Subject: Cordless pool cleaning robot

Dear design office,

We sell pool equipment to private owners and want a cordless robot that cleans a pool by itself. It should be a middle-priced product, and we plan 30,000 a year.

The typical pool has up to 32 m² of floor and is up to 3 m deep. The robot must clean floor, walls and waterline, and run 90 minutes on a charge. It must hold back grit from 0.2 mm upwards and carry 1 kg of wet dirt. Owners must be able to empty it without tools. They set its programme by phone before it goes in.

People of all ages lift it out, so it may weigh no more than 8 kg dry, and its handle must take 150 N while it is still full of water. It has to fit a shelf space 440 mm wide, 400 mm long and 260 mm high. Put in the water, it must sink by itself and stay the right way up.

It lives in chlorinated water with sand in it, and lies in the sun between runs. The electrics must be sealed to IP68 at 3 m. A 12 mm test finger must not reach any fast-turning part, and all drives must stop when the robot is out of the water. Parts that wear on the pool floor must be replaceable at home with a screwdriver.

We mould plastics ourselves, and have the usual suppliers for blow moulding, castings, turned and pressed metal, extrusions, rubber, foam, textiles, surface treatment, electronics, motors and battery packs.

Please send us a design we can tool up for.

Kind regards,
Product management, pool care

# The design

**How fast, how deep, how heavy**

I start with coverage. A floor brush 210 mm wide moving at 0.18 m/s sweeps 0.038 m²/s, so it passes once over 32 m² in about 14 minutes. Ninety minutes leaves six such passes for overlap, walls and turns. More speed would only cost battery.

Three metres of water press with 29 kPa. The other load cases are the 150 N lift, the climb up a wall, and grit in everything that turns.

**What stays dry**

Sealing the whole hull is the obvious layout. A hull that fills the space between the wheels holds over 12 litres, though, and would have to weigh over 12 kg to sink. The limit is 8 kg. So I flood the hull and put battery, board and all three motors into one sealed box. Seen from above it covers about 228 cm², which makes 670 N on its top at 3 m. Whether 3 mm of PC-ABS with ribs under it bear that, without creeping or opening the seal, has still to be worked out.

Flooded, the robot displaces 6.9 litres and weighs 2.2 to 2.9 N under water, depending on the grade of rubber. A 0.4 kg stainless plate under the box keeps it heavy side down. Three foam floats, two at the tail and one in the nose, bring the weight midway between the wheels.

**One motor a side**

Tracks would grip well, but sand gets between belt and pulleys, and they need tensioning. I take four 160 mm wheels and steer by the speed of the two sides. A motor at each wheel would need four gearmotors of 265 g and four shaft seals. One a side halves both, and gears share out the drive.

In each side, a 12-tooth pinion turns a 54-tooth idler, which meshes with a 44-tooth gear at each wheel, all module 2. That sets the wheelbase at 196 mm. The 400 mm limit would allow about 240, but the idler would then need 76 teeth and its tips would run only about 2 mm above the pool floor.

The gearmotor gives 0.55 N m at 80 rpm. The wheels get 0.55 × 44/12 = 2.0 N m a side at 22 rpm, or 0.18 m/s. I allow 0.1 N m for each half brush, still to be tested. Geared back to the wheel this takes 0.9 N m a side and leaves about 13 N of pull on each side, more than the tyres can grip under water.

The pinion's tooth force is 0.55/0.012 = 46 N, and 125 N at the current limit of 1.5 N m. On 8 mm of face that is roughly 10 and 26 MPa at the root, against a yield of about 60 MPa for acetal; fatigue and wear are to be tested. The pinion overhangs its 608 bearing by 31 mm. The bearing sees some 200 N, and 550 N at the limit, well within its static rating of about 1.4 kN. The gearbox nose takes the reaction, which its supplier must confirm. Nose, bearing and lip seal sit in one stepped bore, machined in line after moulding. Pinion and idler sit in different pieces, so a screw ties the bearing housing to the chassis wall right behind the mesh.

A brush motor would need another seal, so both brushes run off the front wheels. The floor brush meshes with 68 teeth inside the wheel's rim. It turns at 124 rpm the same way as the wheels and sweeps toward the intake. The nose brush meshes with the wheel gear and scrubs the edges of steps.

**The way of the water**

If the whole hull stood under suction, every seam and shaft would leak past the filter. So only a closed way does. It runs from a 166 × 20 mm slot in the floor past a flap into the basket, out through its mesh into a tub, and up a throat to the propeller. I expect about 11 m³/h, to be tested. That gives 0.9 m/s in the slot, enough to carry sand, and 0.1 m/s through 300 cm² of mesh. The cloth has 180 µm openings, and the basket holds about 1.3 litres.

The propeller sits directly on a brushless motor. Its 0.12 N m at 2,800 rpm is 35 W at the shaft, from 48 W of supply. Two lip seals sit in a turned aluminium head on the motor's face. The head keeps them in line with the shaft and leads heat into the water.

The jet leaves upwards through about 1,760 mm² of open grille at 1.7 m/s. 3.1 kg/s × 1.7 m/s gives about 5 N, which presses the wheels on floor or wall.

**Materials and moulds**

At 30,000 a year nearly every plastic piece is injection moulded, so walls run at 2 to 3.5 mm with draft, and most inside corners are round. The outer shells are ASA for the sun. The filter tub and duct, in the shade, are ABS, the basket PP, gears acetal, tyres and the brushes' soft parts TPE, and the propeller glass-filled PP. The box is flame-retardant PC-ABS, as it holds lithium cells. Metal in the water is stainless steel, nearly all of it 316, except the anodised head. Motors, pack, seals, bearings, switch, connectors and valves are bought.

**Lifting and wiring**

The hand slot is 110 mm long. Two spines under the panel and braces in the back shell lead its pull to four hollow towers on the chassis. I estimate 17 MPa and 1.6 mm of give at 150 N, both to be tested.

The pack is 25.2 V and 5.2 Ah, 131 Wh. Pump and drives draw 1.9 + 2 × 0.35 = 2.6 A, about 66 W. A Bluetooth controller takes the programme. Two electrodes 62 mm apart on the box's roof tell it whether there is water. The motor, battery and electrode leads stay inside the box. Only the switch and charging leads leave it, through two M12 connectors coded differently. No cable crosses a moving joint.

**Putting it together and taking it apart**

The box is built first and tested for leaks by a vacuum through its relief valve. The nose brush goes into the chassis, then ballast and box. The tie screws are driven before the foot screws, to draw the bearing housings against the side walls before the box is fixed. Filter tub, duct, propeller, top, basket and lid follow from above. Then come the gears, cheeks and covers from the sides, and last the floor brush and wheels.

For service, a wheel comes off with its cap and one screw. With both front wheels off, the floor brush's gears pull out and the brush drops through the floor. The battery is harder to reach: wheels, cheeks, idlers, lid, top, propeller, duct and filter tub must come off before the box lifts out, and fourteen screws hold the box shut.

**Against the email**

- Size: met, 392 × 357 × 234 mm over the stretched tyres and the charging cap.
- Mass: met at about 7 kg, summed from the pieces, or 7.2 kg with all leads and the heavier rubber.
- 90 minutes: met by calculation, 131 Wh / 66 W = 119 minutes with new cells, and 107 once they have lost a tenth of their capacity. Cells of 2.2 Ah have the same size and a lower price, but give only 100 minutes new, and after that tenth nothing would be left over. The firmware holds the pump to 1.9 A.
- 32 m²: the time is ample; the route is to be tested.
- Grit: to be tested. The mesh holds back 0.18 mm, but the basket has 0.3 mm of play on the inlet's spigot, where some fine grit could slip past it. So a soft TPE lip is moulded into the basket's mouth. It reaches 0.4 mm into the spigot's outline, and still overlaps it by 0.4 - 0.3 = 0.1 mm when the basket stands hard to one side.
- 1 kg of dirt: met by volume if it packs to 0.8 kg a litre, as wet sand and sludge do; loose leaves are to be tested.
- Emptying: met. Latch, lid and basket work by hand.
- Phone: the hardware is there; the app is to be tested.
- Walls and waterline: missed with a basketful of sand, else to be tested, and my main doubt. A weight of 2.9 N on 5 N of jet needs a friction of nearly 0.6, before any dirt. 1 kg of wet sand adds about 5 N under water and asks for 1.6, more than wet tyres give. So the programme does the walls first, on an empty basket, and the jet must grow if the grip still falls short: on walls the pump then draws more than 1.9 A, which costs running time. At the waterline each 100 cm³ of the robot that rises out of the water adds 1 N, and the jet must be sized for that too.
- Sinking upright: to be tested. Lowered dead level, the shells may trap up to 160 cm³ of air, which leaves only 0.6 to 1.3 N until the robot tilts.
- IP68 at 3 m: missed for the cells, else to be tested. The shaft seals will wear with sand. Water that passes them reaches the lithium cells, which stand on the box's floor. So the pack must itself be watertight, yet able to vent, and a leak sensor beside it must cut it off from drives and charger, even with the knob off. Case, vent and cut-off have still to be worked out with the pack's maker. With walls of 2 mm the pack would stand 38 + 4 = 42 mm high, and the tray leaves it 41, so tray and ribs will have to move.
- Test finger: met at the propeller. The grille's slots are 8 mm wide and those in the throat 8.8 mm, so a 12 mm finger doesn't pass, and the blades turn at least 13 mm under the grille's bars. The soft brushes, at up to 124 rpm, stay within reach. Whether they count as fast-turning is a question to the client that is still open; if they do, they need a guard.
- Stop out of water: to be tested with the firmware.
- 150 N lift: to be tested.
- Chlorine, sun and sand: materials chosen for them; life to be tested. Chlorine attacks acetal, so the gears may need another plastic. How hot the pack gets in the sun has yet to be measured.
- Wear parts: met with a screwdriver for tyres, floor brush and scraper. Not yet for the nose brush, which wears on steps: wheels, cheeks, lid, top, propeller, duct and filter tub must come off first, so it needs a shorter way out.
- Price: not costed.

The model that follows has no watertight pack, leak sensor, stronger jet or shorter way out for the nose brush. The pack, the sensor, the grip on walls and the nose brush hold up its release.

design.py (build123d, millimetres) builds the pieces and their assembly, and ends with product, the parts list, where each made piece names the folder of its shop programs. Its other words: bodies: what moves as one, the first standing still; joins: how the copies of a body hold; joints: a tree, each at 0 in the pose drawn; stops: copies that meet at the end of a range; couples: gears, screws, belts and cables; rolls: how it runs on the floor; springs: their two ends; cables: drawn only; order: each copy with the way it comes from, and how far; show: about six seconds of the product at work; along: threaded on before the wire is fixed; limbs: a latch, tab or flap that bends as part of its piece; yearly: how many are made in a year; spec: the ratings, loads, sizes and flows of such a product; drives: what moves each axis; tools: tool points with their payload. Part 1 of 3:

FILE: design.py
"""Cordless pool cleaning robot on four wheels. x runs along the axles, the nose points to -y, right is +x."""

from functools import cache
from math import acos, atan2, cos, degrees, hypot, pi, radians, sin, sqrt, tan

from build123d import *


def polar(centre, radius, angle):
    return centre[0] + radius * cos(radians(angle)), centre[1] + radius * sin(radians(angle))


def lean(height, draft=1.0):
    return abs(height) * tan(radians(draft))


def span(middle, size):
    return middle - size / 2, middle + size / 2


def both(*points):
    """Each point, and its mirror image across the middle plane."""
    return [(s * x, *rest) for x, *rest in points for s in (1, -1)]


WALL = 2.5
SEAM = 0.5
SEAT_DRAFT = 0.55  # on fits and pilot holes
SHUT_DRAFT = 3.5  # on the edges along which a mould's parting steps, where steel shuts on steel
COVE, BOSS_COVE, RIB_COVE = 1.5, 1, 0.7  # radii of inside corners: between walls, and at the roots of bosses and of ribs
SIDES = {"right": 1, "left": -1}
PILOT = {2.9: 2.3, 3.5: 2.8, 4.2: 3.4}  # for ISO 7049 tapping screws
CLEAR = {2.9: 3.3, 3.5: 4.0, 4.2: 4.8}

# Wheels; their own z runs outward from WHEEL_X
TYRE_R, TYRE_W, TYRE_LIP_R, TREADS, TREAD_DEPTH = 80, 36, 67, 64, 2
AXLE_Y, AXLE_Z, WHEEL_X = 98, TYRE_R, 161
RIM_R, RIM_W, DOME, CAP_FLOOR, CAP_R, CAP_TIP_W, CAP_WELL_R = 74.5, 31, 2, 29, 28, 17, 23
FRONT_CAP_ANGLE, REAR_CAP_ANGLE = 158, 30
CAP_FINGER_W, CAP_CATCH_Z, CAP_NOTCH = 12, 17, (10, 4)
RIM_KEYS, DOGS, DOG_W, DOG_DEPTH = 6, 3, 4, 9
TYRE_BORE_R = 0.99 * RIM_R  # the tyre is stretched on
TYRE_GROWTH = (RIM_R - TYRE_BORE_R) * RIM_R / TYRE_R  # by so much it runs larger than it is moulded
HUB_R, HUB_SLEEVE, BUSH_R, BUSH_SEAT_R, BUSH_FLAT, BUSH_END_X = 14, 7.5, 11, 11.5, 10.3, 183
DISC_R, DISC_T = 17, 2.5

# Body
HULL_Y, HULL_Z, HULL_R, HULL_WALL = 99, 82, 72, 3
FLOOR_Z = HULL_Z - HULL_R
FLOOR_TOP = FLOOR_Z + HULL_WALL
NOSE_RIM_Z = HULL_Z - 1
HULL_RIM, SPRUE_AT = 1.05, (0, 30)
CROWN = [(90, 151), (166, 108.5), (446, 90)]  # tangent arcs from the nose up: radius, angle of the normal at its end
BROW_R = 30
PANEL_X, SEAM_Y, PANEL_END_Y, PANEL_CORNER, LID_EDGE_Z = 127.7, -40, 85, 16, 84
BAND = [(-164, 79, -0.5), (-152, 75, 2), (-128, 69, 4), (-90, 63, 4.5), (-40, 58, 4.5), (0, 54, 4.5), (38, 50, 4.5), (54, 48, 2.6), (68, 47, -0.8)]  # y, half width, depth
WALL_IN_X, WALL_X, WALL_DRAFT = 128.6, 132, 0.55  # side walls of the chassis
CHEEK_X, CHEEK_END_X, CHEEK_PROUD = PANEL_X + SEAM, 158, 1
SHOULDER = [(76, 87), (75, 78)]  # lower and upper radius, at the inner and the outer end
CHEEK_SLOPE, CHEEK_COVE, CHEEK_EDGE = [(140, 164), (133, 225)], 7, 3.5
LEDGE_X, LIP = 152, 3.6
COVER_X = LEDGE_X + WALL
GATE_FLAT = 0.8
COVER_SCREWS = [(0, 144), *both((150, 118), (70, 22))]  # y, z; all but the first lie behind the wheels
GRILLE_Y, GRILLE_R, GRILLE_Z, GRILLE_TILT, SPOKES = 7, 32, 220, 8, 6
SLOT_X, SLOT_Y = 55, (43, 61)
KNOB_AT, KNOB_R, KNOB_WELL_Z, KNOB_TURN = (-100, 14), 13, 207, 90
KNOB_H, KNOB_HUB, KNOB_GRIP_Z, SWITCH_LUG_X = 16, (9.7, 5), 8.5, 9
SOCKET_AT, SOCKET_Z = (-101, 48), 224
TETHER_Y, TETHER_D, TETHER_BARB, CAP_LIFT = -15.5, 2.4, 3.8, 20  # the charge cap's tail
TOWERS = {"front": (112, -28, 188), "rear": (70, 124, 150)}  # x, y, top
TOWER_FOOT_D, TOWER_DRAFT = {"front": 25, "rear": 23}, 1.15
GRILLE_SEAT_Z, GRILLE_CATCH_Z, GRILLE_BORE_R, GRILLE_FINGER_W, GRILLE_SLIT = 204, 202, 30.4, 10, 2.5
SPINE_X = TOWERS["rear"][0]  # the ribs that lead the carrying hand's pull to the towers
CUP_X, CUP_Y, CUP_Z, CUP_SCREWS = 58, (41.6, 82), (190, 210), both((SPINE_X, 58))
GRIP_LIP_Z, GRIP_RIBS = 212, (0, 22, 42)
BACK_SEAT_Z, BACK_EAR_T, BACK_EAR_W, BACK_GUSSET_Z, BACK_RIB_L, BACK_SCREWS = 210, 4, 20, 192, 206, both((SPINE_X, 75))

# Lid and latch
HINGE, HINGE_D, HINGE_BOSS_X, LUG_X, LUG_R, LID_OPEN = (-165, 88.5), 5, 146, (120.2, 127.2), 5.7, 112
HINGE_PIN_L, HINGE_PIN_HEAD, LID_REST_Z, LID_RIB_X = 26, (8, 1.5), 200, 112
POCKET, POCKET_DRAFT = [(55, SEAM_Y + 5), (55, -54), (39, -76)], 3
LATCH_PIVOT, LATCH_TURN, TRUNNION_D = (-44, 200), 16, 4
LATCH_PLATE_Z = 176.5  # the pocket's floor lies 15 under the paddle's lip
PADDLE_X, TRUNNION_X = 53.7, 57.8  # the paddle goes in from below, through the pocket's narrow end
LATCH_SCREWS, KEEPER_Z, KEEPER_Y, KEEPER_W, LATCH_LEG_W = both((63, -53)), 177, -46.5, 16, 22
PANEL_FRONT = [(250, LID_REST_Z - WALL, 1.9), (28, KEEPER_Z, 2.4)]  # the top panel's front rib and the keeper's tongue: width and height of the foot, thickness
LATCH_LEG_Y, SPRING_Z, SPRING_D, SPRING_WIRE, SPRING_FITTED, SPRING_FREE = (-51, -48), 169.5, 7, 0.5, 17, 25

# Gear train
MODULE, FACE, BACKLASH, SHIFT = 2, 8, 0.4, 0.3
PINION_TEETH, IDLER_TEETH, WHEEL_TEETH = 12, 54, 44
RING_TEETH, RING_X = WHEEL_TEETH + 2 * PINION_TEETH, WHEEL_X - 1  # inside the wheel's rim: they turn the floor brush the same way as the wheel
GEAR_X, COLLAR_X, IDLER_STUB_R, PINION_WAIST = 142, 139, 10, 2
IDLER_AT = (0, AXLE_Z)
PINION_ANGLE = 48
PINION_AT = polar(IDLER_AT, MODULE * ((PINION_TEETH + IDLER_TEETH) / 2 + 2 * SHIFT) - 0.1, PINION_ANGLE)
BRUSH_REACH = MODULE * (PINION_TEETH + WHEEL_TEETH) / 2
AXLES = {"front": (-AXLE_Y, AXLE_Z), "rear": (AXLE_Y, AXLE_Z)}

# Brushes; both take their drive from the front wheels
BRUSH_ANGLES = {"nose": 207, "floor": 261}  # the second scrubs the floor just ahead of the intake
BRUSHES = {name: polar(AXLES["front"], BRUSH_REACH, angle) for name, angle in BRUSH_ANGLES.items()}
STAR_R, STAR_W, STAR_XS = 23, 10, (25, 99)
RIB_R, RIB_PITCH, RIBS = 17, 10, 5
RIB_XS = [sum(STAR_XS) / 2 + (k - (RIBS - 1) / 2) * RIB_PITCH for k in range(RIBS)]
STAR_HUB = RIB_XS[0] - RIB_PITCH / 2 - STAR_XS[0]  # to each side, up to the first rib
BLADE_BITE, BLADE_W, BLADE_RINGS, BLADES = 1.2, 26, 4, 8  # by so much the blades bend on the floor
BLADE_R = round(BRUSHES["floor"][1] + TYRE_GROWTH + BLADE_BITE, 1)
CORE_AF, CORE_X, ROD_D, PLUG_R, PLUG_X, BRUSH_SEAT_R = 12, (0.9, 127), 6, 9.5, 111.3, 11.8
GRIP_AF, BRUSH_SLOT_X, BRUSH_SLOT_Y, CRADLE_X = CORE_AF - 0.5, 106.5, (-135.2, -79.2), (107.2, 109.6)

# Water way: intake, basket, filter bay, its throat, duct. Only these stand under suction; the hull round them is flooded.
INTAKE_Y, INTAKE_L, INTAKE_W, INTAKE_Z = -66, 166, 20, 67
BAY_X, BAY_Y, BAY_Z, BAY_WALL, BAY_R, BAY_DRAFT = 126, (-125, -39), (52.5, 154), 2, 6, 0.6
BAY_COVE, BAY_FLOOR_Z, BAY_SCREWS = BAY_WALL / 2, BAY_Z[0] + BAY_WALL, both((40, -46.6))
SHELF_X, SHELF_Z, SHELF_T, SHELF_RIBS = 118, 80.5, 2.2, (0, 50, 100)  # over the nose brush
THROAT_X, THROAT_Y, THROAT_Z, GUARD_PITCH, GUARD_SLOT = 75, -20, 120, 10, 8.8  # no finger passes the guard's fins
SUMPS, SUMP_D, SUMP_Z, VALVE_D, VALVE_STEM = both((105, -58.5)), 34, 44.5, 32, 5
BASKET_Y, BASKET_L, BASKET_W, BASKET_Z, BASKET_WALL, BASKET_R, MESH_T = -83.5, 230, 68, (BAY_FLOOR_Z + 1, BAY_Z[1]), 2, 8, 0.15
SILL_Y = BASKET_Y + BASKET_W / 2 + 0.4  # the duct's sill closes the bay behind the basket
MESH_Z, MESH_H, MESH_L, MESH_LAP, WINDOWS = 111, 80, (206, 46), 3, 5
WINDOW_PITCH = (MESH_L[0] - 2) / WINDOWS
SOCKET_MOUTH, LIP_BITE = BAY_WALL + 1.7, 0.4  # the basket's funnel, and the soft lip in it, which outreaches the play on the spigot
HOOK_Z, HOOK_KNEE_Z, HOOK_W, HOOK_TAB = BASKET_Z[1] - 12, BASKET_Z[1] - 16, 19, (4.4, 7)  # from the knee a thumb tab flares out and down
BASKET_GRIP_Y, BASKET_GRIP_Z = -88, BASKET_Z[1] + 15
FLAP_L, FLAP_W, FLAP_T, FLAP_OPEN, BAR_W, BAR_T, BAR_XS = 176, 33, 1.5, 75, 10, 2.5, (-65, 0, 65)
FLAP_Y, FLAP_Z = INTAKE_Y - 16, INTAKE_Z + 0.2 + BASKET_WALL
SCRAPER_Y, SCRAPER_Z, SCRAPER_L, SCRAPER_T = -45, 17.5, 184, 2  # sunk so far that its screw heads stay inside the hull
DRAINS = [(x, y) for x in (-52, 0, 52) for y in (-20, -6, 94)]
DUCT_R, DUCT_Z, DUCT_GAP, DUCT_FEET = 27.5, (184, 209), 0.3, [polar((0, GRILLE_Y), 37, a) for a in (90, 190, 350)]
COWL = [(THROAT_X, SILL_Y + 2.6), (THROAT_X, THROAT_Y), (47, 12), (47, 30), (24, 52)]  # half of its plan
COWL_SLANT = [(COWL[0][1], 160), (-36.5, 174.5)]  # y, z: clear of the latch's hook and keeper
PROP_R, PROP_Z, PROP_H, PROP_BLADES = DUCT_R - 1.5, 186, 16, 4
BLADE_SECTIONS = [(4.5, 7, 11), (PROP_R + 0.5, 27, 9)]  # radius, chord, rise
# Flooded, the robot displaces 6.9 l and weighs 2.2 to 2.9 N under water, by the grade of its rubber; floats and ballast bring that weight midway between the wheels
FLOAT_L, FLOAT_W, FLOAT_Z = 60, 34, (100, 140)
NOSE_FLOAT_X, NOSE_FLOAT_L, NOSE_FLOAT_Y, NOSE_FLOAT_TOP = -14, 190, (-156, -132), (120, 145)  # toward the side of the switch and the plugs
FLOAT_POSTS, FLOAT_POST_D, FLOAT_POST_Z = [(x, sum(NOSE_FLOAT_Y) / 2) for x in span(NOSE_FLOAT_X, 120)], 12, 110

# Sealed box
BOX_CORE = [(92, 72), (-92, 72), (-92, 16), (-56, -2), (56, -2), (92, 16)]  # the outline stands BOX_R outside these corners
BOX_R, BOX_WALL, BOX_Z, BOX_DRAFT, FLANGE, FLANGE_T = 18, 3, (40, 104, 163), 1.5, 14, 4
ROOF_Z = BOX_Z[2] - BOX_WALL
BOX_FLOOR_Z = BOX_Z[0] + BOX_WALL
BOX_SCREWS = [(0, -29.5), (0, 99.5), *both((48, -29.5), (92, -14.7), (119.5, 19), (119.5, 71), (92, 99.5), (46, 99.5))]
BOX_PEGS, BOX_FEET = [(24, -29.5), (-69, 99.5)], both((80, 22), (80, 62))
BALLAST_Y, BALLAST_Z, BALLAST_T, BALLAST_L, BALLAST_W, BALLAST_HOLE_D = 42, 22, 3, 200, 84, 6
BALLAST_HOLES = [(x, y - BALLAST_Y) for x, y in BOX_FEET]
ROOF_RIBS, FLOOR_RIBS = (9, 27, 44, 87), [(0, -8), *both((27, -8), (54, -8), (80, 6))]  # against 3 m of water
GROOVE, GROOVE_DEPTH, GASKET_W, GASKET_H = (-1, 3.8), 3, 3, 3.8
SHAFT_D, SHAFT_FLAT, BEARING_D, BEARING_W, DRIVE_SEAL_D, PUMP_SEAL_D, SEAL_W = 8, 3, 22, 7, 24, 16, 7  # 608 bearing; DIN 3760 lip seals
MOTOR_X, MOTOR_D, MOTOR_L, MOTOR_PCD, MOTOR_NOSE = 100, 37, 62, 28, (12, 10)
SNOUT_X, BEARING_X, SEAL_X = (107, 128), 111.5, 119.5
# One stepped bore takes seal, bearing and the gearbox's nose, so that the shaft's two bearings are in line: diameter, and the x of its floor
SNOUT_SEATS = {"seal": (DRIVE_SEAL_D, SEAL_X), "bearing": (BEARING_D - 0.08, BEARING_X), "nose": (MOTOR_NOSE[0] + 0.05, SNOUT_X[0] - 3)}
# Behind each pinion's mesh a screw ties the bearing housing to the side wall that carries the idler
TIE_REACH, TIE_W = 17.5, 8.6
TIE_AT = polar(PINION_AT, -TIE_REACH, PINION_ANGLE)
TIE_X = WALL_IN_X + lean(TIE_AT[1] - TIE_W / 2 - FLOOR_TOP, WALL_DRAFT)
MOTOR_HOLES = [polar((0, 0), MOTOR_PCD / 2, 45 + 90 * k) for k in range(4)]
MOUNT_Z, BRACKET_T, BRACKET_W, BRACKET_EAR = 151, 1.5, 62, (13, 25)
BRACKET_DROP, BRACKET_FOOT, BRACKET_CORNER, BRACKET_EYE = 18, 19, 3, 13
BRACKET_SCREWS = both(*[(MOTOR_X - BRACKET_EAR[0], PINION_AT[0] + s * BRACKET_EAR[1]) for s in (-1, 1)])
PUMP_D, PUMP_L, PUMP_EAR, PUMP_EAR_T, PUMP_PILOT = 42, 52, 27, 2, (22, 3)
PUMP_SCREWS, PUMP_SEAL_Z, SHAFT_END_Z = both((PUMP_EAR, GRILLE_Y)), BOX_Z[2], PROP_Z + 12
HEAD_FLANGE_D, HEAD_D, HEAD_BORE, HEAD_TOP, HEAD_COLLAR = 38, 24, 9.2, PUMP_SEAL_Z + 2 * SEAL_W + 1.5, (30.5, 4.5)
HEAD_GROOVE_D, HEAD_GROOVE_Z = 21, (ROOF_Z + 2.5, ROOF_Z + 5.2)  # ISO 3601 O-ring 21 x 2, squeezed 21% radially
RECEPTACLES = {"switch": ((-68, 12), 233), "charge": ((-68, 70), 160)}  # IEC 61076 M12 in M16 holes; the way that each plug points
PLUG_ARM, PLUG_ARM_Z = 30, 25
ELECTRODES, RELIEF_AT = [(66, 12), (66, 74)], (66, 43)
ELECTRODE_L, ELECTRODE_HEAD, ELECTRODE_WELL_H, TAG_X, TAG_L = 11, (10, 3), 5, -7.5, 7  # a hexagon head: 41 mm2 bear the nut's 0.3 N m with 9 MPa
RING_SEAT = (7.6, 1.2)  # for an ISO 3601 O-ring 4 x 1.5
BATTERY_Y, CELL_D, CELL_L, CELLS_ALONG = 46, 19, 68, 7  # 18650 cells in their sleeve
TRAY_Z, TRAY_FOOT_Z, PAD_X, PAD_SIZE, PAD_T = 84.4, 55, 47, (32, 56), 5
BOARD_Y, BOARD_L, BOARD_W, BOARD_T, BOARD_Z, BOARD_SCREWS = 56, 140, 52, 1.6, 93, both((65, -21), (65, 21))
JST = {"VH": (3.96, 3.9, 8.5, 16.5, 10), "XH": (2.5, 4.9, 5.8, 9.8, 3)}  # pitch, length beyond the pins, width, height, amperes
# Series, poles and place on the board; only the two gearmotors, which are wired alike, share a size
PLUGS = {"battery": ("VH", 2, (-30, -18)), "switch": ("VH", 3, (-37, 19)), "charge": ("XH", 3, (-53, 20)), "pump": ("XH", 4, (0, 20)), "water": ("XH", 2, (45, 20)),
         "right": ("XH", 5, (21, 20)), "left": ("XH", 5, (-19, 20))}


# Features that many pieces share

SUB = Mode.SUBTRACT


def turned(*points):
    """A body of revolution about z through (radius, z)."""
    return Solid.revolve(Face(Wire.make_polygon([(r, 0, z) for r, z in points])), 360, Axis.Z)


def post(d, z0, z1, at=(0, 0), draft=0.75):
    """A boss or a cored hole: d across at z0, with draft toward z1."""
    return Pos(*at) * turned((0, z0), (d / 2, z0), (d / 2 - lean(z1 - z0, draft), z1), (0, z1))


def pilot(screw, mouth, floor, at=(0, 0)):
    """The cored hole for a tapping screw; it has its size halfway down."""
    return post(PILOT[screw] + lean(floor - mouth, SEAT_DRAFT), mouth, floor, at, SEAT_DRAFT)


def cross_post(d, x0, x1, at, draft=0.75):
    """The same along x, through (y, z)."""
    return Plane.YZ * post(d, x0, x1, at, draft)


def block(xs, ys, z0, z1, draft=0.75, corner=0):
    """A pad, rib or pocket with this plan at z0, and draft toward z1."""
    (x0, x1), (y0, y1) = sorted(xs), sorted(ys)
    plans = []
    for z, inset in ((z0, 0), (z1, lean(z1 - z0, draft))):
        plan = Face.make_rect(x1 - x0 - 2 * inset, y1 - y0 - 2 * inset, Plane(((x0 + x1) / 2, (y0 + y1) / 2, z)))
        plans.append(plan.fillet_2d(max(corner - inset, 0.5), plan.vertices()) if corner else plan)
    return Solid.make_loft([plan.outer_wire() for plan in plans], True) if draft else Solid.extrude(plans[0], (0, 0, z1 - z0))


def across(points, x0, x1):
    """A section through (y, z), drawn along x."""
    return Solid.extrude(Face(Wire.make_polygon([(x0, y, z) for y, z in points])), (x1 - x0, 0, 0))


def plate(half, grow, z0, z1, draft):
    """A plan that is symmetric about the middle plane, given by its right half from front to rear and grown by so much at z0, with draft toward z1."""
    plan = Wire.make_polygon([*half, *[(-x, y) for x, y in half[::-1]]])
    ends = [(z0, grow), (z1, grow - lean(z1 - z0, draft))]
    return Solid.make_loft([(plan.offset_2d(more, Kind.INTERSECTION) if more else plan).moved(Pos(Z=z)) for z, more in ends], True)


def flared(middle, width, z0, z1):
    """All that lies between two flanks, so far apart at z0, which spread toward z1 as a step in a mould's parting must."""
    ends = [(x, -250, z0) for x in span(middle, width)] + [(x, -250, z1) for x in span(middle, width + 2 * lean(z1 - z0, SHUT_DRAFT))[::-1]]
    return Solid.extrude(Face(Wire.make_polygon(ends)), (0, 500, 0))


def corners(shape, way):
    """The sharp edges of a shape: its inside corners (-1) or its outside ones (1)."""
    seen, found = {}, []
    for face in shape.faces():
        for edge in face.edges():
            normal = face.normal_at(edge @ 0.5)
            if edge in seen and way * normal.cross(seen[edge]).dot(edge % 0.5) > 0.4:
                found.append(edge)
            seen[edge] = normal
    return ShapeList(found)


def rounded(body, radius, end=0, axis=Axis.Z):
    """The body with a round edge at its lower (0) or upper (-1) end."""
    return body.fillet(radius, body.faces().sort_by(axis)[end].outer_wire().edges())


def roots(part):
    """The inside corners in which the features last added meet the part."""
    features = [(feature, feature.bounding_box()) for feature in part.solids(Select.LAST)]
    within = lambda point, box: all(low - 0.1 < at < high + 0.1 for low, at, high in zip(box.min, point, box.max))
    return corners(part.part, -1).filter_by(lambda edge: any(within(edge @ 0.5, box) and feature.is_inside(edge @ 0.5, 0.01) for feature, box in features))


def arc(x, centre, radius, a0, a1):
    return Edge.make_three_point_arc(*[(x, *polar(centre, radius, a)) for a in (a0, (a0 + a1) / 2, a1)])


def belt(x, arcs, grow=0):
    """A closed outline at x: arcs (centre, radius, from, to), joined by straight lines."""
    edges = [arc(x, centre, radius + grow, a0, a1) for centre, radius, a0, a1 in arcs]
    gaps = [(a @ 1, b @ 0) for a, b in zip(edges, edges[1:] + edges[:1])]
    return Wire(edges + [Edge.make_line(p, q) for p, q in gaps if (p - q).length > 1e-4])


def crown_arcs():
    """The body's side view: up the nose, over the brow, down the back to the hull."""
    arcs, point, angle = [], (-HULL_Y - HULL_R, HULL_Z), 180
    for radius, end in CROWN:
        centre = polar(point, -radius, angle)
        arcs.append((centre, radius, angle, end))
        point, angle = polar(centre, radius, end), end
    brow = polar(point, -BROW_R, angle)
    dy, dz = HULL_Y - brow[0], HULL_Z - brow[1]
    back = degrees(atan2(dz, dy) + acos((BROW_R - HULL_R) / hypot(dy, dz)))
    return [*arcs, (brow, BROW_R, angle, back), ((HULL_Y, HULL_Z), HULL_R, back, 0)]


def shoulder_arcs(lower, upper):
    y = HULL_Y + lower - upper
    return [((-y, HULL_Z), upper, 180, 90), ((y, HULL_Z), upper, 90, 0), ((HULL_Y, HULL_Z), lower, 0, -90), ((-HULL_Y, HULL_Z), lower, -90, -180)]


def hull_arcs(radius):
    return [((-HULL_Y, HULL_Z), radius, 270, 90), ((HULL_Y, HULL_Z), radius, 90, -90)]


def prism(arcs, x0, x1, grow=0):
    return Solid.extrude(Face(belt(x0, arcs, grow)), (x1 - x0, 0, 0))


def band(depth):
    """What the sunk band takes from the crown, that far under the skin."""
    sections = []
    for y, half, sunk in BAND:
        centre, radius, *_ = next(a for a in crown_arcs() if y < polar(a[0], a[1], a[3])[0])
        angle = degrees(acos((y - centre[0]) / radius))
        low, high = (polar(centre, radius - depth - sunk + rise, angle) for rise in (0, 9))
        sections.append(Wire.make_polygon([(-half, *low), (half, *low), (half + 22, *high), (-half - 22, *high)]))
    return Solid.make_loft(sections)


@cache
def under(depth):
    """All that lies this deep or deeper under the skin of lid, top panel and back."""
    return prism(crown_arcs(), -CHEEK_END_X, CHEEK_END_X, -depth).cut(band(depth))


@cache
def skin():
    return under(0).cut(under(WALL))


def hanging(*features):
    """Bosses and ribs, cut off where they enter the skin."""
    return [s for feature in features for s in (feature & under(WALL / 2)).solids()]


def boss_under(screw, seat, at):
    """A screw boss that hangs from the skin down to its seat."""
    return post(2.1 * screw, seat, 235, at, -0.6)


def pilot_under(screw, seat, at):
    return (post(PILOT[screw] + 0.15, seat, 235, at, SEAT_DRAFT) & under(WALL - 0.2)).solid()


def gear_face(teeth, shift, addendum=0.9, dedendum=1.25, play=BACKLASH / 2):
    """Involute teeth of 20 degrees; the first points along +x."""
    pitch = MODULE * teeth / 2
    base, tip, root = pitch * cos(radians(20)), pitch + MODULE * (addendum + shift), pitch - MODULE * (dedendum - shift)
    thick = MODULE * (pi / 2 + 2 * shift * tan(radians(20))) - play
    involute = lambda r: tan(acos(base / r)) - acos(base / r)
    start = max(base, root)
    flank = [(r, degrees(thick / 2 / pitch + involute(pitch) - involute(r))) for r in (start, (start + tip) / 2, tip)]
    edges, step = [], 360 / teeth
    for k in range(teeth):
        at = lambda r, a: polar((0, 0), r, k * step + a)
        foot = flank[0][1]
        edges += [Edge.make_three_point_arc(*[at(r, s * a) for r, a in flank]) for s in (-1, 1)]
        edges.append(Edge.make_line(at(tip, -flank[2][1]), at(tip, flank[2][1])))
        if root < start:
            edges.append(Edge.make_three_point_arc(at(start, foot), at(root, step / 2), at(start, step - foot)))
        else:
            edges.append(Edge.make_line(at(root, foot), at(root, step - foot)))
    return Face(Wire(edges))


def lobed_face(count, root_r, tip_r, root_w, tip_w):
    """Blades, lobes or treads round a hub."""
    corners = [(root_r, -root_w), (tip_r, -tip_w), (tip_r, tip_w), (root_r, root_w)]
    return Face(Wire.make_polygon([polar((0, 0), r, 360 * k / count + degrees(w / 2 / r)) for k in range(count) for r, w in corners]))


def hexagon(flats, z0, z1, draft=0.0):
    ends = [(flats, z0), (flats - 2 * lean(z1 - z0, draft), z1)]
    return Solid.make_loft([Wire.make_polygon([(*polar((0, 0), size / sqrt(3), 60 * k), z) for k in range(6)]) for size, z in ends], True)


def flatted(d, flat, z0, z1, draft=0.0):
    """A D-section, its flat toward +x."""
    return post(d, z0, z1, draft=draft) & block((-d, flat), (-d, d), z0, z1, draft)


# Body


def hull_room():
    """The inside of the chassis, between its side walls."""
    flare = lean(200, WALL_DRAFT)
    between = Face(Wire.make_polygon([(x, -200, z) for x, z in ((-WALL_IN_X, FLOOR_TOP), (WALL_IN_X, FLOOR_TOP), (WALL_IN_X + flare, FLOOR_TOP + 200), (-WALL_IN_X - flare, FLOOR_TOP + 200))]))
    above = across([(-200, NOSE_RIM_Z), (0, NOSE_RIM_Z), (0, HULL_Z), (200, HULL_Z), (200, 200), (-200, 200)], -WALL_X, WALL_X)
    between = Solid.extrude(between, (0, 400, 0))
    tub = (prism(hull_arcs(HULL_R - HULL_WALL), -WALL_X, WALL_X) & between).solid()
    return tub.fillet(COVE, corners(tub, 1)).fuse(above & between)


def towers(inset):
    """Hollow posts that carry the top, and the four that carry the sealed box; each is screwed from below."""
    tall = [post(TOWER_FOOT_D[end] - 2 * inset, FLOOR_Z - inset, top - inset, (s * x, y), TOWER_DRAFT) for end, (x, y, top) in TOWERS.items() for s in (1, -1)]
    return tall + [post(17 - 2 * inset, FLOOR_Z - inset, BALLAST_Z - inset, at, 2) for at in BOX_FEET]


def within_hull(*features):
    """Posts and ribs, cut off where they enter the hull's bottom."""
    limit = prism(hull_arcs(HULL_R - 1), -WALL_X, WALL_X).fuse(block((-WALL_X, WALL_X), (-150, 150), HULL_Z, 200, 0))
    return [s for feature in features for s in (feature & limit).solids()]


def intake(grow, z0, z1):
    """The way up from the floor; it has its size where the filter bay takes it over from the chassis."""
    flare = grow + (BAY_Z[0] - z0) * tan(radians(0.75))
    return block(span(0, INTAKE_L + 2 * flare), span(INTAKE_Y, INTAKE_W + 2 * flare), z0, z1, corner=3 + flare)


def scraper_channel(grow):
    return block(span(0, SCRAPER_L + 1.4 + 2 * grow), (SCRAPER_Y - 8 - min(grow, 1.5), SCRAPER_Y + 5.6 + grow), FLOOR_Z - 1, SCRAPER_Z + grow, 1)


def brush_slot():
    """The floor brush drops out through it, once its two gears are drawn."""
    return [block(span(0, 2 * BRUSH_SLOT_X), BRUSH_SLOT_Y, FLOOR_Z - 1, 32), block(span(0, 2 * CORE_X[1] + 1.4), span(BRUSHES["floor"][0], 16), FLOOR_Z - 1, FLOOR_TOP + 3)]


def nose_windows():
    """Where stars and ribs reach out of the nose."""
    stars = [block(span(s * x, STAR_W + 5), (-180, -144), 20, 72, 1) for x in STAR_XS for s in (1, -1)]
    return stars + [block([s * x for x in STAR_XS], (-179, -150.5), 21, 61, 1) for s in (1, -1)]


def wall_holes(s):
    """What the slide of one side cores through its wall."""
    inner, outer = s * (WALL_IN_X - 3), s * (COLLAR_X + 1)
    return [*[cross_post(2 * BRUSH_SEAT_R + 2 * lean(1, SEAT_DRAFT), outer, inner, at, SEAT_DRAFT) for at in BRUSHES.values()],
            cross_post(HINGE_D - 0.08, s * HINGE_BOSS_X, inner, HINGE, 0), cross_post(CLEAR[3.5], outer, inner, TIE_AT, 0)]


def make_chassis():
    with BuildPart() as part:
        add(prism(hull_arcs(HULL_R), -WALL_X, WALL_X))
        add([prism(hull_arcs(HULL_R + HULL_RIM), s * (WALL_X - 1.5), s * WALL_X) for s in (1, -1)])  # rims that close the gap to the cheeks
        add(post(10, FLOOR_Z + 1, FLOOR_Z - HULL_RIM, SPRUE_AT, 10))  # pad for the sprue
        add(hull_room(), mode=SUB)
        for x in (-90, 0, 90):  # ribs that bear the back shell's lower edge
            add(block(span(x, 2.6), (162, 172), 45, HULL_Z, 0.6) & prism(hull_arcs(HULL_R - 1), -WALL_X, WALL_X))
            add(block(span(x, 1.8), (162.5, HULL_Y + HULL_R - WALL - 0.4), HULL_Z, HULL_Z + 5, 3))
        # The walls before and behind the floor brush, and the cradles that hold the nose brush until its gears are in
        (y, z), flare = BRUSHES["nose"], lean(BAY_Z[0] - FLOOR_Z, 0.75)
        front = INTAKE_Y - INTAKE_W / 2 - WALL
        walls = [block(span(0, 2 * WALL_X - 2), ys, FLOOR_Z, top) for ys, top in (((front - flare, front + 2 + flare), BAY_Z[0]), ((BRUSH_SLOT_Y[0] - 3, BRUSH_SLOT_Y[0] - 0.3), 30))]
        cradles = [block([s * x for x in CRADLE_X], (-170, BRUSH_SLOT_Y[0] - 1), 18, z - 4.5, 0.55) - cross_post(2 * PLUG_R + 1.4, -WALL_X, WALL_X, (y, z), 0) for s in (1, -1)]
        add(within_hull(*walls, intake(WALL, FLOOR_Z, BAY_Z[0]), scraper_channel(WALL)))
        fillet(roots(part), BOSS_COVE)
        add(within_hull(*towers(0)))
        fillet(roots(part), COVE)
        add(within_hull(*cradles))
        add([*[rounded(hollow, BOSS_COVE, -1) for hollow in towers(WALL)], intake(0, FLOOR_Z - 1, BAY_Z[0] + 1), rounded(scraper_channel(0), RIB_COVE, -1), *brush_slot()], mode=SUB)
        add(nose_windows(), mode=SUB)
        # Drain slots, and bosses for the scraper and the filter bay
        add([block(span(x, 46), span(y, 8), FLOOR_Z - 1, FLOOR_TOP + 1, corner=3) for x, y in DRAINS], mode=SUB)
        add([post(6.4, SCRAPER_Z + 1, SCRAPER_Z + 12, (x, SCRAPER_Y)) for x in BAR_XS] + [post(8, SCRAPER_Z + 1, BAY_Z[0], at, 0.55) for at in BAY_SCREWS])
        fillet(roots(part), RIB_COVE)
        add([pilot(2.9, SCRAPER_Z, SCRAPER_Z + 10, (x, SCRAPER_Y)) for x in BAR_XS], mode=SUB)
        add([hole for at in BAY_SCREWS for hole in (pilot(3.5, BAY_Z[0], BAY_Z[0] - 13, at), post(3.8, SCRAPER_Z, BAY_Z[0] - 15, at))], mode=SUB)
        for x, y, top in TOWERS.values():  # each screw's hole has a slot that lets the tower's air out past the head
            add([hole for s in (1, -1) for hole in (post(CLEAR[4.2], top + 1, top - 4, (s * x, y), 0), block(span(s * x, 1.6), (y - 5.8, y), top + 1, top - 4, 0))], mode=SUB)
        add([post(4.5, BALLAST_Z + 1, BALLAST_Z - 4, at, 0) for at in BOX_FEET], mode=SUB)  # close, to keep the pinions in mesh
        for s in (1, -1):
            root, floor = s * (WALL_X - 1), min(s, 0)
            add([*[cross_post(2 * BUSH_SEAT_R + 6, root, s * COLLAR_X, at) for at in AXLES.values()],
                 *[cross_post(2 * BRUSH_SEAT_R + 4.6, root, s * COLLAR_X, at) for at in BRUSHES.values()],
                 *[cross_post(8, root, s * LEDGE_X, at) for at in COVER_SCREWS],
                 cross_post(11, root, s * HINGE_BOSS_X, HINGE),
                 cross_post(2 * IDLER_STUB_R + 3, root, s * (GEAR_X - 3.3), IDLER_AT)])
            fillet(roots(part), BOSS_COVE)
            add(cross_post(2 * IDLER_STUB_R + 0.2, root, s * (COVER_X - 0.3), IDLER_AT, 0.55))
            for at in AXLES.values():  # a keyed socket for the wheel's bush, and in it the boss for the wheel's screw
                socket = flatted(2 * BUSH_SEAT_R + 0.1, BUSH_FLAT + 0.05, s * COLLAR_X, s * WALL_X, SEAT_DRAFT)
                add(Plane.YZ * Pos(*at) * Rot(Z=90) * rounded(socket, 0.6, floor), mode=SUB)
            add([cross_post(9.2, root, s * (GEAR_X + FACE), at) for at in AXLES.values()])
            fillet(roots(part), BOSS_COVE)
            add([*wall_holes(s), rounded(cross_post(2 * IDLER_STUB_R - 4.6, s * COVER_X, s * WALL_X, IDLER_AT), BOSS_COVE, floor, Axis.X),
                 *[Plane.YZ * pilot(4.2, s * (GEAR_X + FACE), s * (WALL_X + 1), at) for at in AXLES.values()],
                 *[Plane.YZ * pilot(3.5, s * LEDGE_X, s * WALL_X, at) for at in COVER_SCREWS],
                 block((s * (WALL_IN_X - 3), s * (WALL_X + 3)), span(PINION_AT[0], SHAFT_D + 4), 160, PINION_AT[1] - 6, 1)], mode=SUB)
    return part.part


def cheek_body(depth, start):
    """The right cheek as a solid, that deep under its skin."""
    end = LEDGE_X if depth else CHEEK_END_X
    rate = (end - CHEEK_X) / (CHEEK_END_X - CHEEK_X), (start - CHEEK_X) / (CHEEK_END_X - CHEEK_X)
    rims = [belt(x, shoulder_arcs(*[a + (b - a) * t for a, b in zip(*SHOULDER)]), -depth) for x, t in zip((end, start), rate)]
    shoulder = Solid.make_loft(rims, True)
    (x0, z0), (x1, z1) = CHEEK_SLOPE
    slope = Plane((x0 - depth, 0, z0), z_dir=(z1 - z0, 0, x0 - x1))
    upper = Solid.make_loft([belt(x, crown_arcs(), CHEEK_PROUD - depth - (x - CHEEK_X) / 4) for x in (start, CHEEK_END_X)], True).split(slope, Keep.BOTTOM)
    shoulder = rounded(shoulder, COVE if depth else 2, -1, Axis.X)
    upper = upper.fillet(CHEEK_EDGE, [e for e in upper.faces().sort_by(Axis(slope.origin, slope.z_dir))[-1].edges() if e.center().Z > HULL_Z + 1])
    body = shoulder.fuse(upper).solid()
    wall = body.faces().filter_by(slope).sort_by(SortBy.AREA)[-1]
    return body.fillet(CHEEK_COVE + depth / WALL, [e for e in wall.edges() if shoulder.is_inside(e @ 0.5, 0.01)])  # the wall blends into the shoulder


def cover_plate(grow, x0, x1):
    return prism(shoulder_arcs(*SHOULDER[1]), x0, x1, grow - LIP)


@cache
def make_right_cheek():
    with BuildPart() as part:
        add(cheek_body(0, CHEEK_X))
        add(cheek_body(WALL, CHEEK_X - 1), mode=SUB)
        add(cover_plate(0, COVER_X, CHEEK_END_X + 1), mode=SUB)
        with BuildSketch(Plane.YZ.offset(LEDGE_X)):  # opening to the gears
            with Locations(IDLER_AT):
                SlotCenterToCenter(2 * AXLE_Y, 100)
            with Locations(BRUSHES["floor"]):
                Circle(PLUG_R + 1.5)
            with Locations(*COVER_SCREWS):
                Circle(CLEAR[3.5] / 2)
        extrude(amount=WALL, mode=SUB)
        add(cross_post(5, LEDGE_X + 1, HINGE_BOSS_X + HINGE_PIN_HEAD[1] + 0.5, HINGE))  # keeps the hinge pin in
    return part.part


def make_left_cheek():
    with BuildPart() as part:
        add(mirror(make_right_cheek(), Plane.YZ, mode=Mode.PRIVATE))
    return part.part


def make_side_cover():
    with BuildPart() as part:
        add(cover_plate(-0.3, COVER_X, COVER_X + WALL))
        end = part.part.bounding_box().max.Y  # behind a tyre, a flat keeps the gate's vestige off the cheek
        add(block(span(COVER_X, 10), (end - GATE_FLAT, end + 1), 0, 2 * HULL_Z, 0), mode=SUB)
        with BuildSketch(Plane.YZ.offset(COVER_X)):
            with Locations(*AXLES.values()):
                Circle(HUB_R + 3.3)
            with Locations(*both(BRUSHES["floor"])):  # the floor brush's gear passes the front hole, and sand leaves by the rear one
                Circle(PLUG_R + 0.6)
            with Locations(*COVER_SCREWS):
                Circle(CLEAR[3.5] / 2)
        extrude(amount=WALL, mode=SUB)
        add(cross_post(2 * IDLER_STUB_R - 5.2, COVER_X + 1, COVER_X - 4, IDLER_AT, 2))  # spigot in the idler's stub
        add(cross_post(2 * IDLER_STUB_R - 9, COVER_X - 4, COVER_X, IDLER_AT, 2), mode=SUB)
    return part.part


def pocket(wall, z0):
    """The finger pocket, or its wall, from z0 up. It has its size at the latch's pivot, and leans so that the mould can shut in the trunnions' slots."""
    return plate(POCKET[::-1], wall - lean(LATCH_PIVOT[1] - z0, POCKET_DRAFT), z0, 230, -POCKET_DRAFT)


def lug_pocket(s, reach):
    y, z = HINGE
    return across([(y - 2.3, z + 6), (y + 3.8, z + 6), (y + 3.8, z + 27)], s * (LUG_X[0] + WALL), s * reach)


def make_lid():
    seat = LATCH_PLATE_Z + WALL
    edge = SEAM_Y - SEAM / 2
    half = [(2.5, 2), (2.5, WALL - 0.05), (1, WALL - 0.05), (0.6, 8)]  # a side rib's half width at each depth; its foot lies in the skin
    section = [*half, *[(-w, d) for w, d in half[::-1]]]
    with BuildPart() as part:
        add(skin())
        # Underside: pocket walls, bosses, rear rib and hinge lugs
        add(hanging(pocket(2.2, seat), *[block((s * 56, s * 126), (edge - 2.1, edge - 0.5), LID_REST_Z, 230, -0.75) for s in (1, -1)]))
        fillet(roots(part).filter_by(lambda root: root.center().Y < edge - 0.1), RIB_COVE)
        add(hanging(*[boss_under(3.5, seat, at) for at in LATCH_SCREWS]))
        for s in (1, -1):
            lug = block([s * x for x in LUG_X], (-180, HINGE[0] + LUG_R), HINGE[1], 135, -0.55)
            add([*hanging(lug), cross_post(2 * LUG_R, s * LUG_X[0], s * LUG_X[1], HINGE, 0)])
            for centre, radius, a0, a1 in crown_arcs()[:3]:
                rib = Face(Wire.make_polygon([(s * (LID_RIB_X + w), *polar(centre, radius - d, min(a0, 170))) for w, d in section]))
                rib = rib.fillet_2d(RIB_COVE, rib.vertices().filter_by(lambda corner: abs(abs(abs(corner.X) - LID_RIB_X) - 1) < 0.1))
                add(Solid.revolve(rib, min(a0, 170) - a1, Axis((0, *centre), (-1, 0, 0))))
        add(block(span(0, 2 * PANEL_X), (-200, edge), LID_EDGE_Z, 240, 0), mode=Mode.INTERSECT)
        add(pocket(0, seat - 1), mode=SUB)
        add([pilot_under(3.5, seat, at) for at in LATCH_SCREWS], mode=SUB)
        add([cross_post(HINGE_D + 0.3, -WALL_X, WALL_X, HINGE, 0), *[lug_pocket(s, WALL_X) for s in (1, -1)]], mode=SUB)
        slot, reach = TRUNNION_D + 0.3, POCKET[0][0] + 3.5
        add([block(span(0, 2 * reach), span(LATCH_PIVOT[0], slot + 0.3), seat - 1, LATCH_PIVOT[1], 0.55), cross_post(slot, -reach, reach, LATCH_PIVOT, 0)], mode=SUB)
    return part.part


def panel_plan(grow):
    return block(span(0, 2 * (PANEL_X + grow)), (SEAM_Y - 20, PANEL_END_Y + grow), 228, 190, 0.55 * bool(grow), PANEL_CORNER + grow)


def grille_collar():
    return post(2 * GRILLE_R + 3.8, GRILLE_CATCH_Z, 235, (0, GRILLE_Y), -0.6)


def make_top_panel():
    edge = SEAM_Y + SEAM / 2
    x, y, tower = TOWERS["front"]
    bosses = [*[(4.2, tower, at) for at in both((x, y))], *[(3.5, CUP_Z[1], at) for at in CUP_SCREWS], *[(3.5, BACK_SEAT_Z, at) for at in BACK_SCREWS]]
    with BuildPart() as part:
        add(skin())
        add(panel_plan(0), mode=Mode.INTERSECT)
        # Underside: the frame over the grip cup, the grille's collar, the knob's well, the front rib and the latch's keeper
        front, rear = SLOT_Y[0] - 2.5, CUP_Y[1]
        frame = block(span(0, 2 * CUP_X), (front, rear), CUP_Z[1], 235, -0.6) - block(span(0, 2 * CUP_X - 4.4), (front + 2.2, rear - 2.2), CUP_Z[1], 235, 0.6)
        rib, keeper = [block(span(0, 2 * PANEL_X), (edge - 2, edge + thick), foot, 215, -0.55) & flared(0, width, foot, 215) for width, foot, thick in PANEL_FRONT]
        # The grip is a ribbed bar with a rounded lip; two spines lead its pull to the back shell and to the front towers
        lip = block(span(0, 2 * SPINE_X), (SLOT_Y[1] + 0.3, SLOT_Y[1] + 2.9), GRIP_LIP_Z, 235, -0.55)
        lip = lip.fillet(1.2, lip.edges().filter_by(Axis.X).group_by(Axis.Z)[0])
        ribs = [block(span(at, 1.6), (SLOT_Y[1] + 1.5, CUP_Y[1] - 1), GRIP_LIP_Z + 3, 235, -0.55) for at in {s * x for x in GRIP_RIBS for s in (1, -1)}]
        slant = across([(edge, LID_REST_Z - 2), (GRILLE_Y, GRILLE_SEAT_Z), (CUP_Y[0] + 6, BACK_SEAT_Z + 0.5), (PANEL_END_Y, BACK_SEAT_Z + 0.5), (PANEL_END_Y, 235), (edge, 235)], -PANEL_X, PANEL_X)
        for s, (_, ear) in zip((1, -1), BACK_SCREWS):
            ribs += [block(span(s * (SPINE_X + 1), 1.8), (edge + 1, ear), 195, 235, -0.55) & slant, block((s * (CUP_X - 1), s * SPINE_X), span(ear, 2), BACK_SEAT_Z + 0.5, 235, -0.6)]
        add(hanging(frame, grille_collar(), post(2 * KNOB_R + 5.6, KNOB_WELL_Z - WALL, 235, KNOB_AT, -1), rib, lip, *ribs, *[boss_under(*boss) for boss in bosses]))
        fillet(roots(part).filter_by(lambda root: root.bounding_box().max.Z > BACK_SEAT_Z + 4 or root.center().Y < CUP_Y[0]), RIB_COVE)
        add(hanging(keeper, *[block(span(s * x, 1.8), (edge + 1, y), LID_REST_Z - 2, 235, -0.55) for s in (1, -1)]))
        add(block((-150, 150), (-200, edge), 212, 100, 0.55), mode=SUB)
        add(across([(KEEPER_Y, KEEPER_Z), (edge + 2, KEEPER_Z), (edge + 2, KEEPER_Z + 4), (KEEPER_Y + 4, KEEPER_Z + 4), (KEEPER_Y, KEEPER_Z + 1)], *span(0, KEEPER_W)))
        add([block((s * 72, s * 105), (edge - 5, edge + 1.5), LID_REST_Z - WALL, LID_REST_Z) for s in (1, -1)])
        add([pilot_under(*boss) for boss in bosses], mode=SUB)
        # Hand slot; the outlet, with a ledge for the grille and gaps for its fingers; the knob's well and the socket's pad
        outlet = post(2 * GRILLE_R + 0.8, GRILLE_CATCH_Z, 235, (0, GRILLE_Y), -0.55)
        ledge = post(80, GRILLE_CATCH_Z, GRILLE_SEAT_Z, (0, GRILLE_Y), 0).cut(post(2 * GRILLE_BORE_R, 200, 210, (0, GRILLE_Y), 0), block((-50, 50), span(GRILLE_Y, GRILLE_FINGER_W + 0.8), 200, 210, 0))
        add([block(span(0, 2 * SLOT_X), SLOT_Y, 230, CUP_Z[1] + 3, 0, 3), outlet - ledge], mode=SUB)
        add([rounded(post(2 * KNOB_R + 1.2, KNOB_WELL_Z, 235, KNOB_AT, -1), BOSS_COVE), post(10.3, 230, 200, KNOB_AT, 0), post(3.2, 230, 200, polar(KNOB_AT, SWITCH_LUG_X, 0), 0)], mode=SUB)
        add(post(25, SOCKET_Z - 3.5, SOCKET_Z, SOCKET_AT, 2))
        add([post(23, SOCKET_Z, 235, SOCKET_AT, -2), post(12.3, 230, 200, SOCKET_AT, 0), post(22, SOCKET_Z - 3.5, 210, SOCKET_AT, -2),
             post(TETHER_D + 0.4, 230, 215, (SOCKET_AT[0], SOCKET_AT[1] + TETHER_Y), 0)], mode=SUB)
    return part.part


def make_back_shell():
    x, y, tower = TOWERS["rear"]
    edge, ear_z, ear_y = PANEL_END_Y + SEAM, BACK_SEAT_Z - BACK_EAR_T, BACK_SCREWS[0][1] - 6
    with BuildPart() as part:
        add(skin())
        add(block(span(0, 2 * PANEL_X), (PANEL_END_Y - 7, 200), HULL_Z, 240, 0), mode=Mode.INTERSECT)
        add(hanging(block(span(0, 2 * PANEL_X), (edge - 2, edge + 2.2), BACK_GUSSET_Z, 230, -0.6) & flared(0, BACK_RIB_L, BACK_GUSSET_Z, 230), *[boss_under(4.2, tower, at) for at in both((x, y))]))
        fillet(roots(part), BOSS_COVE)
        # Gussets and braces lead the carrying hand's pull from the ears to the towers
        brace = across([(edge, BACK_GUSSET_Z + 1), (y - 4, tower + 1), (y + 24, tower + 1), (y + 24, 230), (edge, 230)], -PANEL_X, PANEL_X)
        add(hanging(*[block(span(s * x, 1.4), (edge + 1, y + 24), tower, 230, -0.55) & brace for s in (1, -1)]))
        fillet(roots(part), RIB_COVE)
        add(panel_plan(SEAM), mode=SUB)
        gusset = across([(ear_y + 1, ear_z + 1), (ear_y + 1, ear_z), (edge + 1, BACK_GUSSET_Z + 1), (edge + 1, ear_z + 1)], -PANEL_X, PANEL_X)
        for ear, _ in BACK_SCREWS:
            pad = block(span(ear, 2 * BACK_EAR_W), (edge - 0.6, edge + 1), ear_z, BACK_GUSSET_Z, 0.6) & flared(ear, BACK_EAR_W, ear_z, BACK_GUSSET_Z)
            add([block(span(ear, BACK_EAR_W), (ear_y, edge + 1), ear_z, BACK_SEAT_Z), pad])
            add([block(span(ear + s * 6.5, 2.2), (ear_y, edge + 2), ear_z + 1, BACK_GUSSET_Z, 0.6) & gusset for s in (1, -1)])
        add([post(CLEAR[3.5], BACK_SEAT_Z + 1, ear_z - 1, at, 0) for at in BACK_SCREWS] + [pilot_under(4.2, tower, at) for at in both((x, y))], mode=SUB)
    return part.part


def grille_slope(below):
    """All that lies over the grille's leaning face, lowered by so much."""
    return Pos(0, 0, GRILLE_Z - below) * Rot(X=GRILLE_TILT) * block((-50, 50), (-50, 50), 0, 30, 0)


def grille_slits():
    """They free the two fingers from the rim."""
    return [block((-50, 50), span(s * (GRILLE_FINGER_W + GRILLE_SLIT) / 2, GRILLE_SLIT), GRILLE_SEAT_Z, GRILLE_SEAT_Z + 10, SHUT_DRAFT) for s in (1, -1)]

def make_grille():
    seat, bore = GRILLE_SEAT_Z, GRILLE_R - 3.2
    with BuildPart() as part:
        with BuildSketch(Plane.XY.offset(seat)):
            Circle(GRILLE_R)
            Circle(bore, mode=SUB)
            Circle(20.8)  # no slot is wider than 8
            Circle(17, mode=SUB)
            Circle(9)
            Circle(4, mode=SUB)
            with PolarLocations((5.5 + GRILLE_R - 1) / 2, SPOKES, 30):
                Rectangle(GRILLE_R - 6.5, 2)
        extrude(amount=30)
        add(post(2 * GRILLE_R, seat, seat + 30), mode=Mode.INTERSECT)
        add(grille_slope(0), mode=SUB)
        add(post(2 * GRILLE_BORE_R, seat, seat + 30) - grille_slope(2.8), mode=SUB)
        rim = part.faces().sort_by(Axis((0, 0, 0), (0, -sin(radians(GRILLE_TILT)), cos(radians(GRILLE_TILT)))))[-1].outer_wire()
        fillet(rim.edges(), 1.2)
        # It snaps in from outside by two fingers; a blade in the seam frees them to clear the propeller
        barb = [(0, seat - GRILLE_CATCH_Z), (0, 0.2), (1, -0.3), (1, -1), (-0.5, -4)]
        finger = turned((GRILLE_BORE_R, seat), *[(GRILLE_R + r, GRILLE_CATCH_Z + z) for r, z in barb], (GRILLE_BORE_R + 0.2, GRILLE_CATCH_Z - 4))
        add(finger & block((-50, 50), span(0, GRILLE_FINGER_W), seat, GRILLE_CATCH_Z - 5, SHUT_DRAFT))
        add(grille_slits(), mode=SUB)
    return part.part


def make_grip_cup():
    (low, high), (y0, y1) = CUP_Z, CUP_Y
    with BuildPart() as part:
        add(block(span(0, 2 * CUP_X), CUP_Y, high, low, 2, 6))
        fillet(part.faces().sort_by(Axis.Z)[0].edges(), 4)
        add([block((s * (CUP_X - 3), s * (SPINE_X + 6)), span(CUP_SCREWS[0][1], 12), high, high - WALL, corner=3) for s in (1, -1)])
        room = block(span(0, 2 * CUP_X - 4), (y0 + 2, y1 - 2), high, low + 2, 2, 4)
        add(room.fillet(2, room.faces().sort_by(Axis.Z)[0].edges()), mode=SUB)
        add([post(CLEAR[3.5], high, low, at, 0) for at in CUP_SCREWS + both((40, y1 - 10))], mode=SUB)  # screws and drains
    return part.part


def make_latch():
    y, z = LATCH_PIVOT
    front, rear = LATCH_LEG_Y

    def paddle(x):
        """Its section: the lip sweeps back and thins toward the ends."""
        t = abs(x) / POCKET[0][0]
        tip, thin = -59 + 6 * t * t + t, 0.7 * t
        top = lambda at: 206.4 + (at + 42) * 0.33 - thin
        below = lambda at: 201.4 + (at + 46.4) * 0.6 + thin
        rear_y, neck_y, heel_z = y + 1.7 - thin, y - 2.8 + thin, z - 3 + thin
        corners = [(rear_y, top(rear_y)), (tip + 1.5, top(tip + 1.5)), (tip, top(tip) - 1.2), (tip + 0.6, below(tip + 0.6)), (neck_y, below(neck_y)), (neck_y, heel_z), (rear_y + 1.7, heel_z)]
        return Wire.make_polygon([(x, *corner) for corner in corners])

    leg = [(front, 201), (front, SPRING_Z - 3.5), (rear, SPRING_Z - 3.5), (rear, 202)]
    hook = [(rear - 1, KEEPER_Z - 7), (rear + 0.5, KEEPER_Z - 7), (y + 0.8, KEEPER_Z - 1.4), (y + 0.8, KEEPER_Z - 0.4), (rear - 1, KEEPER_Z - 0.4)]
    with BuildPart() as part:
        for s in (1, -1):
            add(Solid.make_loft([paddle(s * PADDLE_X * k / 4) for k in range(5)]))
            for section, width in ((leg, LATCH_LEG_W), (hook, KEEPER_W - 1)):
                add(Solid.extrude_taper(Face(Wire.make_polygon([(0, *p) for p in section[::s]])), (s * width / 2, 0, 0), 0.6))
            add(cross_post(TRUNNION_D, s * (PADDLE_X - 2), s * TRUNNION_X, LATCH_PIVOT, 0))
        add(Plane.XZ * post(SPRING_D - 2.6, -front - 1, -front + 3.5, (0, SPRING_Z), 3))  # the spring's spigot
    return part.part


def keeper_notch():
    return block(span(0, KEEPER_W + 2), (LATCH_LEG_Y[1] - 1, SEAM_Y), LATCH_PLATE_Z, KEEPER_Z + 5, SHUT_DRAFT)


def make_latch_plate():
    low, high = LATCH_PLATE_Z, LATCH_PLATE_Z + WALL
    front, rear = LATCH_LEG_Y
    (y, z), seat = LATCH_PIVOT, front - SPRING_FITTED
    stop = y + (front - y) / cos(radians(LATCH_TURN)) - lean(z - low, LATCH_TURN) + 0.06
    with BuildPart() as part:
        with BuildSketch(Plane.XY.offset(low)):
            half = [(68, SEAM_Y - 0.8), (68, -59), (39, -84)]
            Polygon(*[(-x, y) for x, y in half], *half[::-1], align=None)
            with Locations((0, (stop + rear) / 2)):
                Rectangle(LATCH_LEG_W + 2, rear - stop, mode=SUB)  # its two ends stop the latch
            with Locations(*LATCH_SCREWS):
                Circle(CLEAR[3.5] / 2, mode=SUB)
        extrude(amount=WALL)
        # Back wall with its notch for the keeper, fingers under the trunnions and the spring's cradle
        add(block((-53.5, 53.5), (SEAM_Y - 2.8, SEAM_Y - 0.9), high, z - 4.5, 0.6))
        add(keeper_notch(), mode=SUB)
        add([block((s * 55.2, s * 58.3), span(y, TRUNNION_D + 0.2), high, z - TRUNNION_D / 2 - 0.15, 0.6) for s in (1, -1)])
        add(block(span(0, SPRING_D + 5), (seat - WALL, seat + 8), low, SPRING_Z - 5, 0.6))
        add(block(span(0, 60), span(BASKET_GRIP_Y + 6, 2.2), low, BASKET_GRIP_Z + 0.5, 0.6))  # holds the basket down on walls
        add(block(span(0, SPRING_D + 0.7), (seat - 0.06, seat + 9), SPRING_Z - 6, low, 0.6), mode=SUB)
        add(block(span(0, 1.8), (seat - 1, seat + 3), low, SPRING_Z + SPRING_D / 2 + 0.4))
    return part.part


def make_knob():
    with BuildPart() as part:
        add(turned((0, KNOB_H), (KNOB_R - 0.3, KNOB_H), (KNOB_R, 0), (KNOB_R - 2, 0), (KNOB_R - 2.3, KNOB_H - 2), (0, KNOB_H - 2)))
        fillet(part.faces().sort_by(Axis.Z)[-1].edges(), 1.5)
        add(block(span(0, 2 * KNOB_R - 4), span(0, 4), KNOB_H, KNOB_H + 3.5, 5, 1.8))
        add(post(KNOB_HUB[0], KNOB_H - 2, KNOB_HUB[1], draft=SEAT_DRAFT))
        add([flatted(6.2, 1.6, KNOB_HUB[1], KNOB_GRIP_Z, 2), flatted(5.91, 1.46, KNOB_GRIP_Z, KNOB_H - 1.2)], mode=SUB)  # for a 6 mm D-shaft
    return part.part


def make_charge_cap():
    with BuildPart() as part:
        add(turned((0, 9), (9.5, 9), (10.5, 0), (7.9, 0), (7.8, 3.2), (5.3, 3.2), (4.9, 3.7), (4.9, 6.7), (0, 6.7)))  # 4% under the socket's barrel
        fillet(part.faces().sort_by(Axis.Z)[-1].edges(), 2)
        add(block(span(0, 9), (-19, -9), 0, 2, corner=3))  # pull tab
        # A barbed tail hangs through the panel: lifted, the cap swings aside and stays with the robot
        centre, radius, *_ = crown_arcs()[2]
        barb = centre[1] + sqrt((radius - WALL) ** 2 - (SOCKET_AT[1] + TETHER_Y - TETHER_BARB / 2 - centre[0]) ** 2) - SOCKET_Z - CAP_LIFT
        add(Pos(Y=TETHER_Y) * turned((0, 1), (TETHER_D / 2, 1), (TETHER_D / 2 - 0.25, barb), (TETHER_BARB / 2, barb), (TETHER_BARB / 2, barb - 0.8), (0.7, barb - 4), (0, barb - 4)))
    return part.part


# Wheels


def dome(radius, below=0):
    return RIM_W + DOME * (1 - (radius / TYRE_LIP_R) ** 2) - below


def domed(radius, z0, below=0, draft=0.0):
    """A drum with the wheel's domed face."""
    top = Edge.make_three_point_arc(*[(r, 0, dome(r, below)) for r in (0, radius / 2, radius)])
    sides = Wire.make_polygon([top @ 1, (radius + lean(RIM_W - z0, draft), 0, z0), (0, 0, z0), top @ 0], close=False)
    return Solid.revolve(Face(Wire([top, *sides.edges()])), 360, Axis.Z)


def tongue(grow, z0, z1, draft=0.0):
    """The cap's outline: round about the axle, and narrowing to the rim."""
    slant = degrees(atan2(CAP_R - CAP_TIP_W, TYRE_LIP_R))
    plans = []
    for z, more in ((z0, grow), (z1, grow - lean(z1 - z0, draft))):
        heel = Edge.make_three_point_arc(*[(*polar((0, 0), CAP_R + more, a), z) for a in (90 - slant, 180, 270 + slant)])
        tips = [(*polar(tuple(heel @ end)[:2], RIM_R, s * slant), z) for end, s in ((1, 1), (0, -1))]
        plans.append(Wire([heel, *Wire.make_polygon([heel @ 1, *tips, heel @ 0], close=False).edges()]))
    return Solid.make_loft(plans, True) & post(2 * (TYRE_LIP_R - 1 + grow), z0, z1, draft=draft)


def rim_keys(grow):
    key = block((RIM_R - 2, RIM_R + 1.6 + grow), span(0, 3.4 + 2 * grow), 0, RIM_W - 6 + grow)
    return [Rot(Z=360 * k / RIM_KEYS) * key for k in range(RIM_KEYS)]


def dogs(grow, z0, z1, draft):
    dog = block((HUB_R - 1, HUB_R + WALL + 4 * grow), span(0, DOG_W + 2 * grow), z0, z1, draft)
    return [Rot(Z=360 * k / DOGS) * dog for k in range(DOGS)]


def ring_gear(top):
    """Teeth inside the rim; for their draft they thicken toward the dome."""
    spaces = []
    for z in (0, top):
        grow = (FACE - z) * tan(radians(SEAT_DRAFT))
        spaces.append(gear_face(RING_TEETH, SHIFT, 1.25 + grow / MODULE, 0.8 - grow / MODULE, -BACKLASH / 2 - 2 * grow).outer_wire().moved(Pos(Z=z)))
    return post(2 * RIM_R - 2, 0, top, draft=0) - Solid.make_loft(spaces, True)
